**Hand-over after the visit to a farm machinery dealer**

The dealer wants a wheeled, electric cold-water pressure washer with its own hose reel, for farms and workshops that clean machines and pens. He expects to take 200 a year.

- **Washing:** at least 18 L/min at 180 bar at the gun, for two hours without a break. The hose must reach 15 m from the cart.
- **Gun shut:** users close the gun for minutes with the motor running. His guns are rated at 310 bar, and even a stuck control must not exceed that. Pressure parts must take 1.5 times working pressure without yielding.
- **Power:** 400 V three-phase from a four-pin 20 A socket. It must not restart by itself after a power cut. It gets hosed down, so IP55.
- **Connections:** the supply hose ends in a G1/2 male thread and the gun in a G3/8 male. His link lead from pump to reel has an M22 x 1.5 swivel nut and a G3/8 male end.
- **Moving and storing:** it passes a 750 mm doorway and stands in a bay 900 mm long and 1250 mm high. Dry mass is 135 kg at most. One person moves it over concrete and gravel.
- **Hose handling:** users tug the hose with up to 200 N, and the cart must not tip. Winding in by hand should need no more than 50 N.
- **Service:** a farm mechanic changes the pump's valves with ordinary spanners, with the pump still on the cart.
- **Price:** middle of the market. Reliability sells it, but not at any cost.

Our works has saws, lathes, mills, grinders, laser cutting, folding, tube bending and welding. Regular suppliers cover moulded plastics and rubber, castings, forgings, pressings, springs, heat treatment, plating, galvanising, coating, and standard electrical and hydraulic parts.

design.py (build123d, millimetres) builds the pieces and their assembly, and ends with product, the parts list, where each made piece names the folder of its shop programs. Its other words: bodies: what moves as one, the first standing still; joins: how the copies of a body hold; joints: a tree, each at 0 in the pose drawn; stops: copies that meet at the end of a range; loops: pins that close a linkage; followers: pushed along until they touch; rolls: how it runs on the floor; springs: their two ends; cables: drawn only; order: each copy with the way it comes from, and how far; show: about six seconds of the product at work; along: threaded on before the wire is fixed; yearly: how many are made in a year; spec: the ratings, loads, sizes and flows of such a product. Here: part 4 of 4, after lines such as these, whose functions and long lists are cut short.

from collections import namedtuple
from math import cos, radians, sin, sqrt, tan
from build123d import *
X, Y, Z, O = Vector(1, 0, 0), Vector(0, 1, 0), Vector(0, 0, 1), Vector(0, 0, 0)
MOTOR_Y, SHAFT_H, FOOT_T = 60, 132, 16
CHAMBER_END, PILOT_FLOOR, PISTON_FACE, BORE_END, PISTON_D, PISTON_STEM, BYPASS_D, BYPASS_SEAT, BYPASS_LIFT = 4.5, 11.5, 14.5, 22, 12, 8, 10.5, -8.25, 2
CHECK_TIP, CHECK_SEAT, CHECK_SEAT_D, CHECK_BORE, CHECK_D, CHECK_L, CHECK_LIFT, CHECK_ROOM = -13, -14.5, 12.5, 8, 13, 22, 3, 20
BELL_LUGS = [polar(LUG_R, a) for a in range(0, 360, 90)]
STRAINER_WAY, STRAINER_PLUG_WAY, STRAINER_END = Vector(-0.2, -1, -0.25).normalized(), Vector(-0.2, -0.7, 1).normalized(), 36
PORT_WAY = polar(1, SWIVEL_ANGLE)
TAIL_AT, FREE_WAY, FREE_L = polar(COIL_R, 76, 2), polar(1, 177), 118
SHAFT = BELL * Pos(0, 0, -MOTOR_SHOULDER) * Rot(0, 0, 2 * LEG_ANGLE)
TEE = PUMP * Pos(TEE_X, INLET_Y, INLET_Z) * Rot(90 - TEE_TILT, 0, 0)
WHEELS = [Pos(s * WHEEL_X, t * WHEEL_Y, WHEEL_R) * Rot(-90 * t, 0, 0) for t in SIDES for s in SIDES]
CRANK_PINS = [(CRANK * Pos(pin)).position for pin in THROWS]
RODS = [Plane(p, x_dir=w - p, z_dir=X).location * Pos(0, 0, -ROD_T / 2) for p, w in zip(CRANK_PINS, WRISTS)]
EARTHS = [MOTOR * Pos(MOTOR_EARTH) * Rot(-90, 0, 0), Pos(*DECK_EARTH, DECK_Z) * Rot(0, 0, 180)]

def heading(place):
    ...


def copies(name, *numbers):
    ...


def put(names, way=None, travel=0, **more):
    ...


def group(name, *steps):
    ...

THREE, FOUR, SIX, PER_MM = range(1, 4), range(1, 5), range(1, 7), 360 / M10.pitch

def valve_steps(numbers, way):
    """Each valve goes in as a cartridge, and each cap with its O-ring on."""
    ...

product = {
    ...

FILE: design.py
    # The link hose from the outlet nipple to the reel's axle, and the gun, are loose accessories
    "order": [
        put("Hoop-1"), put("Deck", Y, 450), put("Cross tube", Y, 30), put("Tray", Z, 40), put("End plate", X, 60), put("Hoop-2", Y, 40), put(copies("Axle", 2), -Z, 40),
        *[put(copies("Collar", *ks), s * Y, 100) for s, ks in ((-1, (1, 2)), (1, (3, 4)))],
        *[group(f"piston {k}", put(f"Crosshead-{k}"), put(f"Connecting rod-{k}", Y, 40), put(f"Wrist pin-{k}", X, 40)) for k in THREE],
        *[group(f"big end {k}", put(f"Rod cap-{k}"), put(copies("Rod dowel", 2 * k - 1, 2 * k), Plane(r).x_dir, 10)) for k, r in zip(THREE, RODS)],
        group("flange", put("Pump flange"), put("Shaft seal", -X, 20), put("Cover O-ring-2", -X, 15)),
        group("head", put("Manifold"), *valve_steps((1, 2, 3), -Y), *valve_steps((4, 5, 6), Z), put(copies("Plunger seal", 4, 5, 6), Y, 30), put(copies("Packing back-up ring", 3), Y, 30),
              *[step for k in THREE for step in (group(f"guide {k}", put(f"Front guide-{k}"), put(f"Guide O-ring-{k}", Y, 8), put(f"Plunger seal-{k}", Y, 10)), put(f"@guide {k}", Y, 30))],
              put(copies("Rear guide", 3), Y, 20), put("Outlet plug", X, 20),
              put(["Strainer", "Strainer cap"], X, 15), put("Small plug-2", STRAINER_PLUG_WAY, 15), put("Elbow", X, 15), put("Inlet coupling", -Y, 20)),  # the strainer could not be turned in beside the bell
        group("unloader", put("Unloader body"), group("piston", put("Unloader piston"), put(["Stem O-ring", "Piston O-ring"], Y, 30), put(["Stem back-up ring", "Piston back-up ring"], in_place="opened")),
              put("@piston", -Y, 50), put("Bypass cone", Y, 40), put("Bypass seat", Y, 30),
              put("Main spring", -Y, 30), put("Spring shim", -Y, 10), put("Spring plate", -Y, 15), put("Bonnet", -Y, 45), group("adjuster", put("Adjusting screw"), put("Lock nut", Y, 30)), put("@adjuster", -Y, 25),
              group("check", put("Check valve"), put("Check O-ring", X, 6)), put("@check", -X, 40), put("Check spring", -X, 20), put("Outlet nipple", -X, 40), put("Burst plug", -Z, 20), put("Union", X, 20)),
        group("pump", put("Crankcase"), *[put(f"@piston {k}", Y, 200) for k in THREE],
              put("Crankshaft", path=[Y * 4.5, X * 200], aside={f"{n}-{k}": [0, MOTOR_Y - 23.5 - p.Y, 0] for k, p in zip(THREE, CRANK_PINS) for n in ("Connecting rod", "Crosshead", "Wrist pin")}),
              put(["Bearing cone-1", "Bearing cup-1"], -X, 40), put(["Bearing cone-2", "Bearing cup-2"], X, 80), put("Bearing shim-1", -X, 10), put("Bearing shim-2", X, 60),
              *[put(names, -Plane(r).x_dir, 110) for k, r in zip(THREE, RODS) for names in (f"@big end {k}", copies("Rod screw", 2 * k - 1, 2 * k))],
              group("cover", put("Bearing cover"), put("Cover O-ring-1", X, 15)), put("@cover", -X, 20), put(copies("Cover screw", 4), -X, 30), put("@flange", X, 60), put("Pump key", path=[-Z * 6, X * 50]), put("Pump hub", X, 50), put("Set screw-2", -Z, 50),
              put("Bell housing", X, 70), put(copies("Flange screw", 4), X, 120), put("Gasket", Y, 10), put("Rear cover", Y, 20), put(copies("Rear cover screw", 6), Y, 25), put(["Sight glass", "Small plug-1"], Y, 20), put("Oil filler", Z, 20),
              put(copies("Oil seal", 3), -Y, 50), *[put(copies(n, 3), -Y, 90) for n in ("Slinger", "Plunger", "Copper washer", "Plunger screw")], put("@head", -Y, 70), put(copies("Manifold screw", 8), -Y, 90), put("Test port plug", -Y, 20)),

        group("drive", put(["Motor", "Fan cowl", "Motor shaft"]), put("Cowl screw-1", -Y, 20), put("Cowl screw-2", Y, 20), put("Motor key", Plane(SHAFT).x_dir, 10), put("Motor hub", -X, 60), put("Set screw-1", Plane(SHAFT).x_dir, 25), put("Spider", -X, 25), put("@pump", -X, 80),
              *[put(f"Bell screw-{k}", path=[-X * 38, Vector(0, p.Y, p.X) * 2]) for k, p in zip(FOUR, BELL_LUGS)],
              put("Starter", -Y, 20), put(copies("Starter screw", 2), -Y, 45), put(["Starter cover", "Stop button", "Start button", "Trip window"], -Y, 20), put(copies("Starter cover screw", 2), -Y, 55)),
        put("@drive", path=[Z * 5, -X * 30, -Y * 600]), *[put(copies(n, *ks), path=[Z * lift, s * Y * 300]) for n, lift in (("Foot washer", 10), ("Foot bolt", 37)) for s, ks in ((-1, (1, 3)), (1, (2, 4)))],
        put(copies("Foot nut", 4), -Z, 20), *[put(f"{n}-{k}", heading(p), 20) for k, p in zip((1, 2), EARTHS) for n in ("Earth lug", "Earth screw")], put("Earth nut", -Z, 15),
        *[step for k, w in zip(FOUR, WHEELS) for step in (put([f"{n}-{k}" for n in ("Tyre", "Wheel hub", "Wheel bearing", "Tyre valve")], heading(w), 90), put(f"Axle cap-{k}", heading(w), 20))],
        put("@unloader", -X, 15), put(["Gauge case", "Gauge stem", "Gauge dial", "Gauge pointer", "Gauge glass"], Z, 20), put("Tee", -X, 15), put(["Thermal valve", "Thermal spout"], heading(TEE), 20),
        put("Bypass tail", -heading(TEE), 20), put("Bypass swivel", Y, 20), put("Bypass hose", in_place="threaded"),
        put(copies("Hose ferrule", 2), along="Bypass hose-1"),  # the line is crimped on the bench, then screwed into the tee, and its swivel nut goes on last
        put(["Plug", "Plug ring", "Plug pins"], Z, 20),
        group("stand", put("Reel base"), put("Reel arm", Z, 50), put("Reel axle", Y, 320), put("Tube plug-1", -Y, 25), put("Tube plug-2", Z, 25)),
        put("@stand", Z, 30), put(copies("Base bolt", 4), Z, 25), put(copies("Base nut", 4), -Z, 50),
        group("spool", put("Drum"), put("Front flange", -Y, 20), put("Rear flange", Y, 20), put("Hub plate-1", -Y, 70), put("Hub plate-2", Y, 70), put("Bush-1", -Y, 80), put("Bush-2", Y, 80), put(copies("Tie rod", 3), -Y, 240),
              put(copies("Tie nut", 1, 3), -Y, 60), put(copies("Tie nut", 4, 5, 6), Y, 60), put("Slot trim", in_place="threaded"), put("Grip plate", -Y, 20), put(copies("Grip plate screw", 2), -Y, 25), put(copies("Grip plate nut", 2), Y, 15),  # the trim is pushed on round the slot's edge
              put("Grip", -Y, 20), put("Grip pin", -Y, 100), put("Grip nut", Y, 15)),
        *[put(n, -Y, 260) for n in ("Drag washer-1", "Drag spring", "Drag washer-2", "@spool")], put("Thrust washer", -Y, 60), put("Swivel stem", -Y, 70), put(copies("Swivel O-ring", 2), -Y, 60),
        put(copies("Swivel back-up ring", 2), in_place="opened"), put("Swivel housing", -Y, 60),
        put("Circlip", Z, 20), put("Hose end", PORT_WAY.rotate(Axis.X, 90), 15), put(["Hose", "Hose lead"], in_place="wound"), put("Hose nut", FREE_WAY.rotate(Axis.X, 90), 30), put("Hose guard", in_place="wound"),  # the hose comes with both ends crimped on
        put("Cable tie", in_place="tied"), put("Hose clip", in_place="opened"), put("Tie nut-2", -Y, 15)],
    "show": [{"move": {"roll": 250}, "seconds": 1}, {"move": {"reel": 360}, "seconds": 1.5}, {"move": {"start": 3}, "seconds": 0.3},
             {"move": {"start": 0, "crank": 360, "pointer": 140, "check": CHECK_LIFT}, "seconds": 0.8}, {"move": {"crank": 1440}, "seconds": 2, "steady": True},
             {"move": {"crank": 1800, "bypass": BYPASS_LIFT, "check": 0, "pointer": 10}, "seconds": 0.8}, {"move": {"stop": 3, "pointer": 0}, "seconds": 0.3}],
}
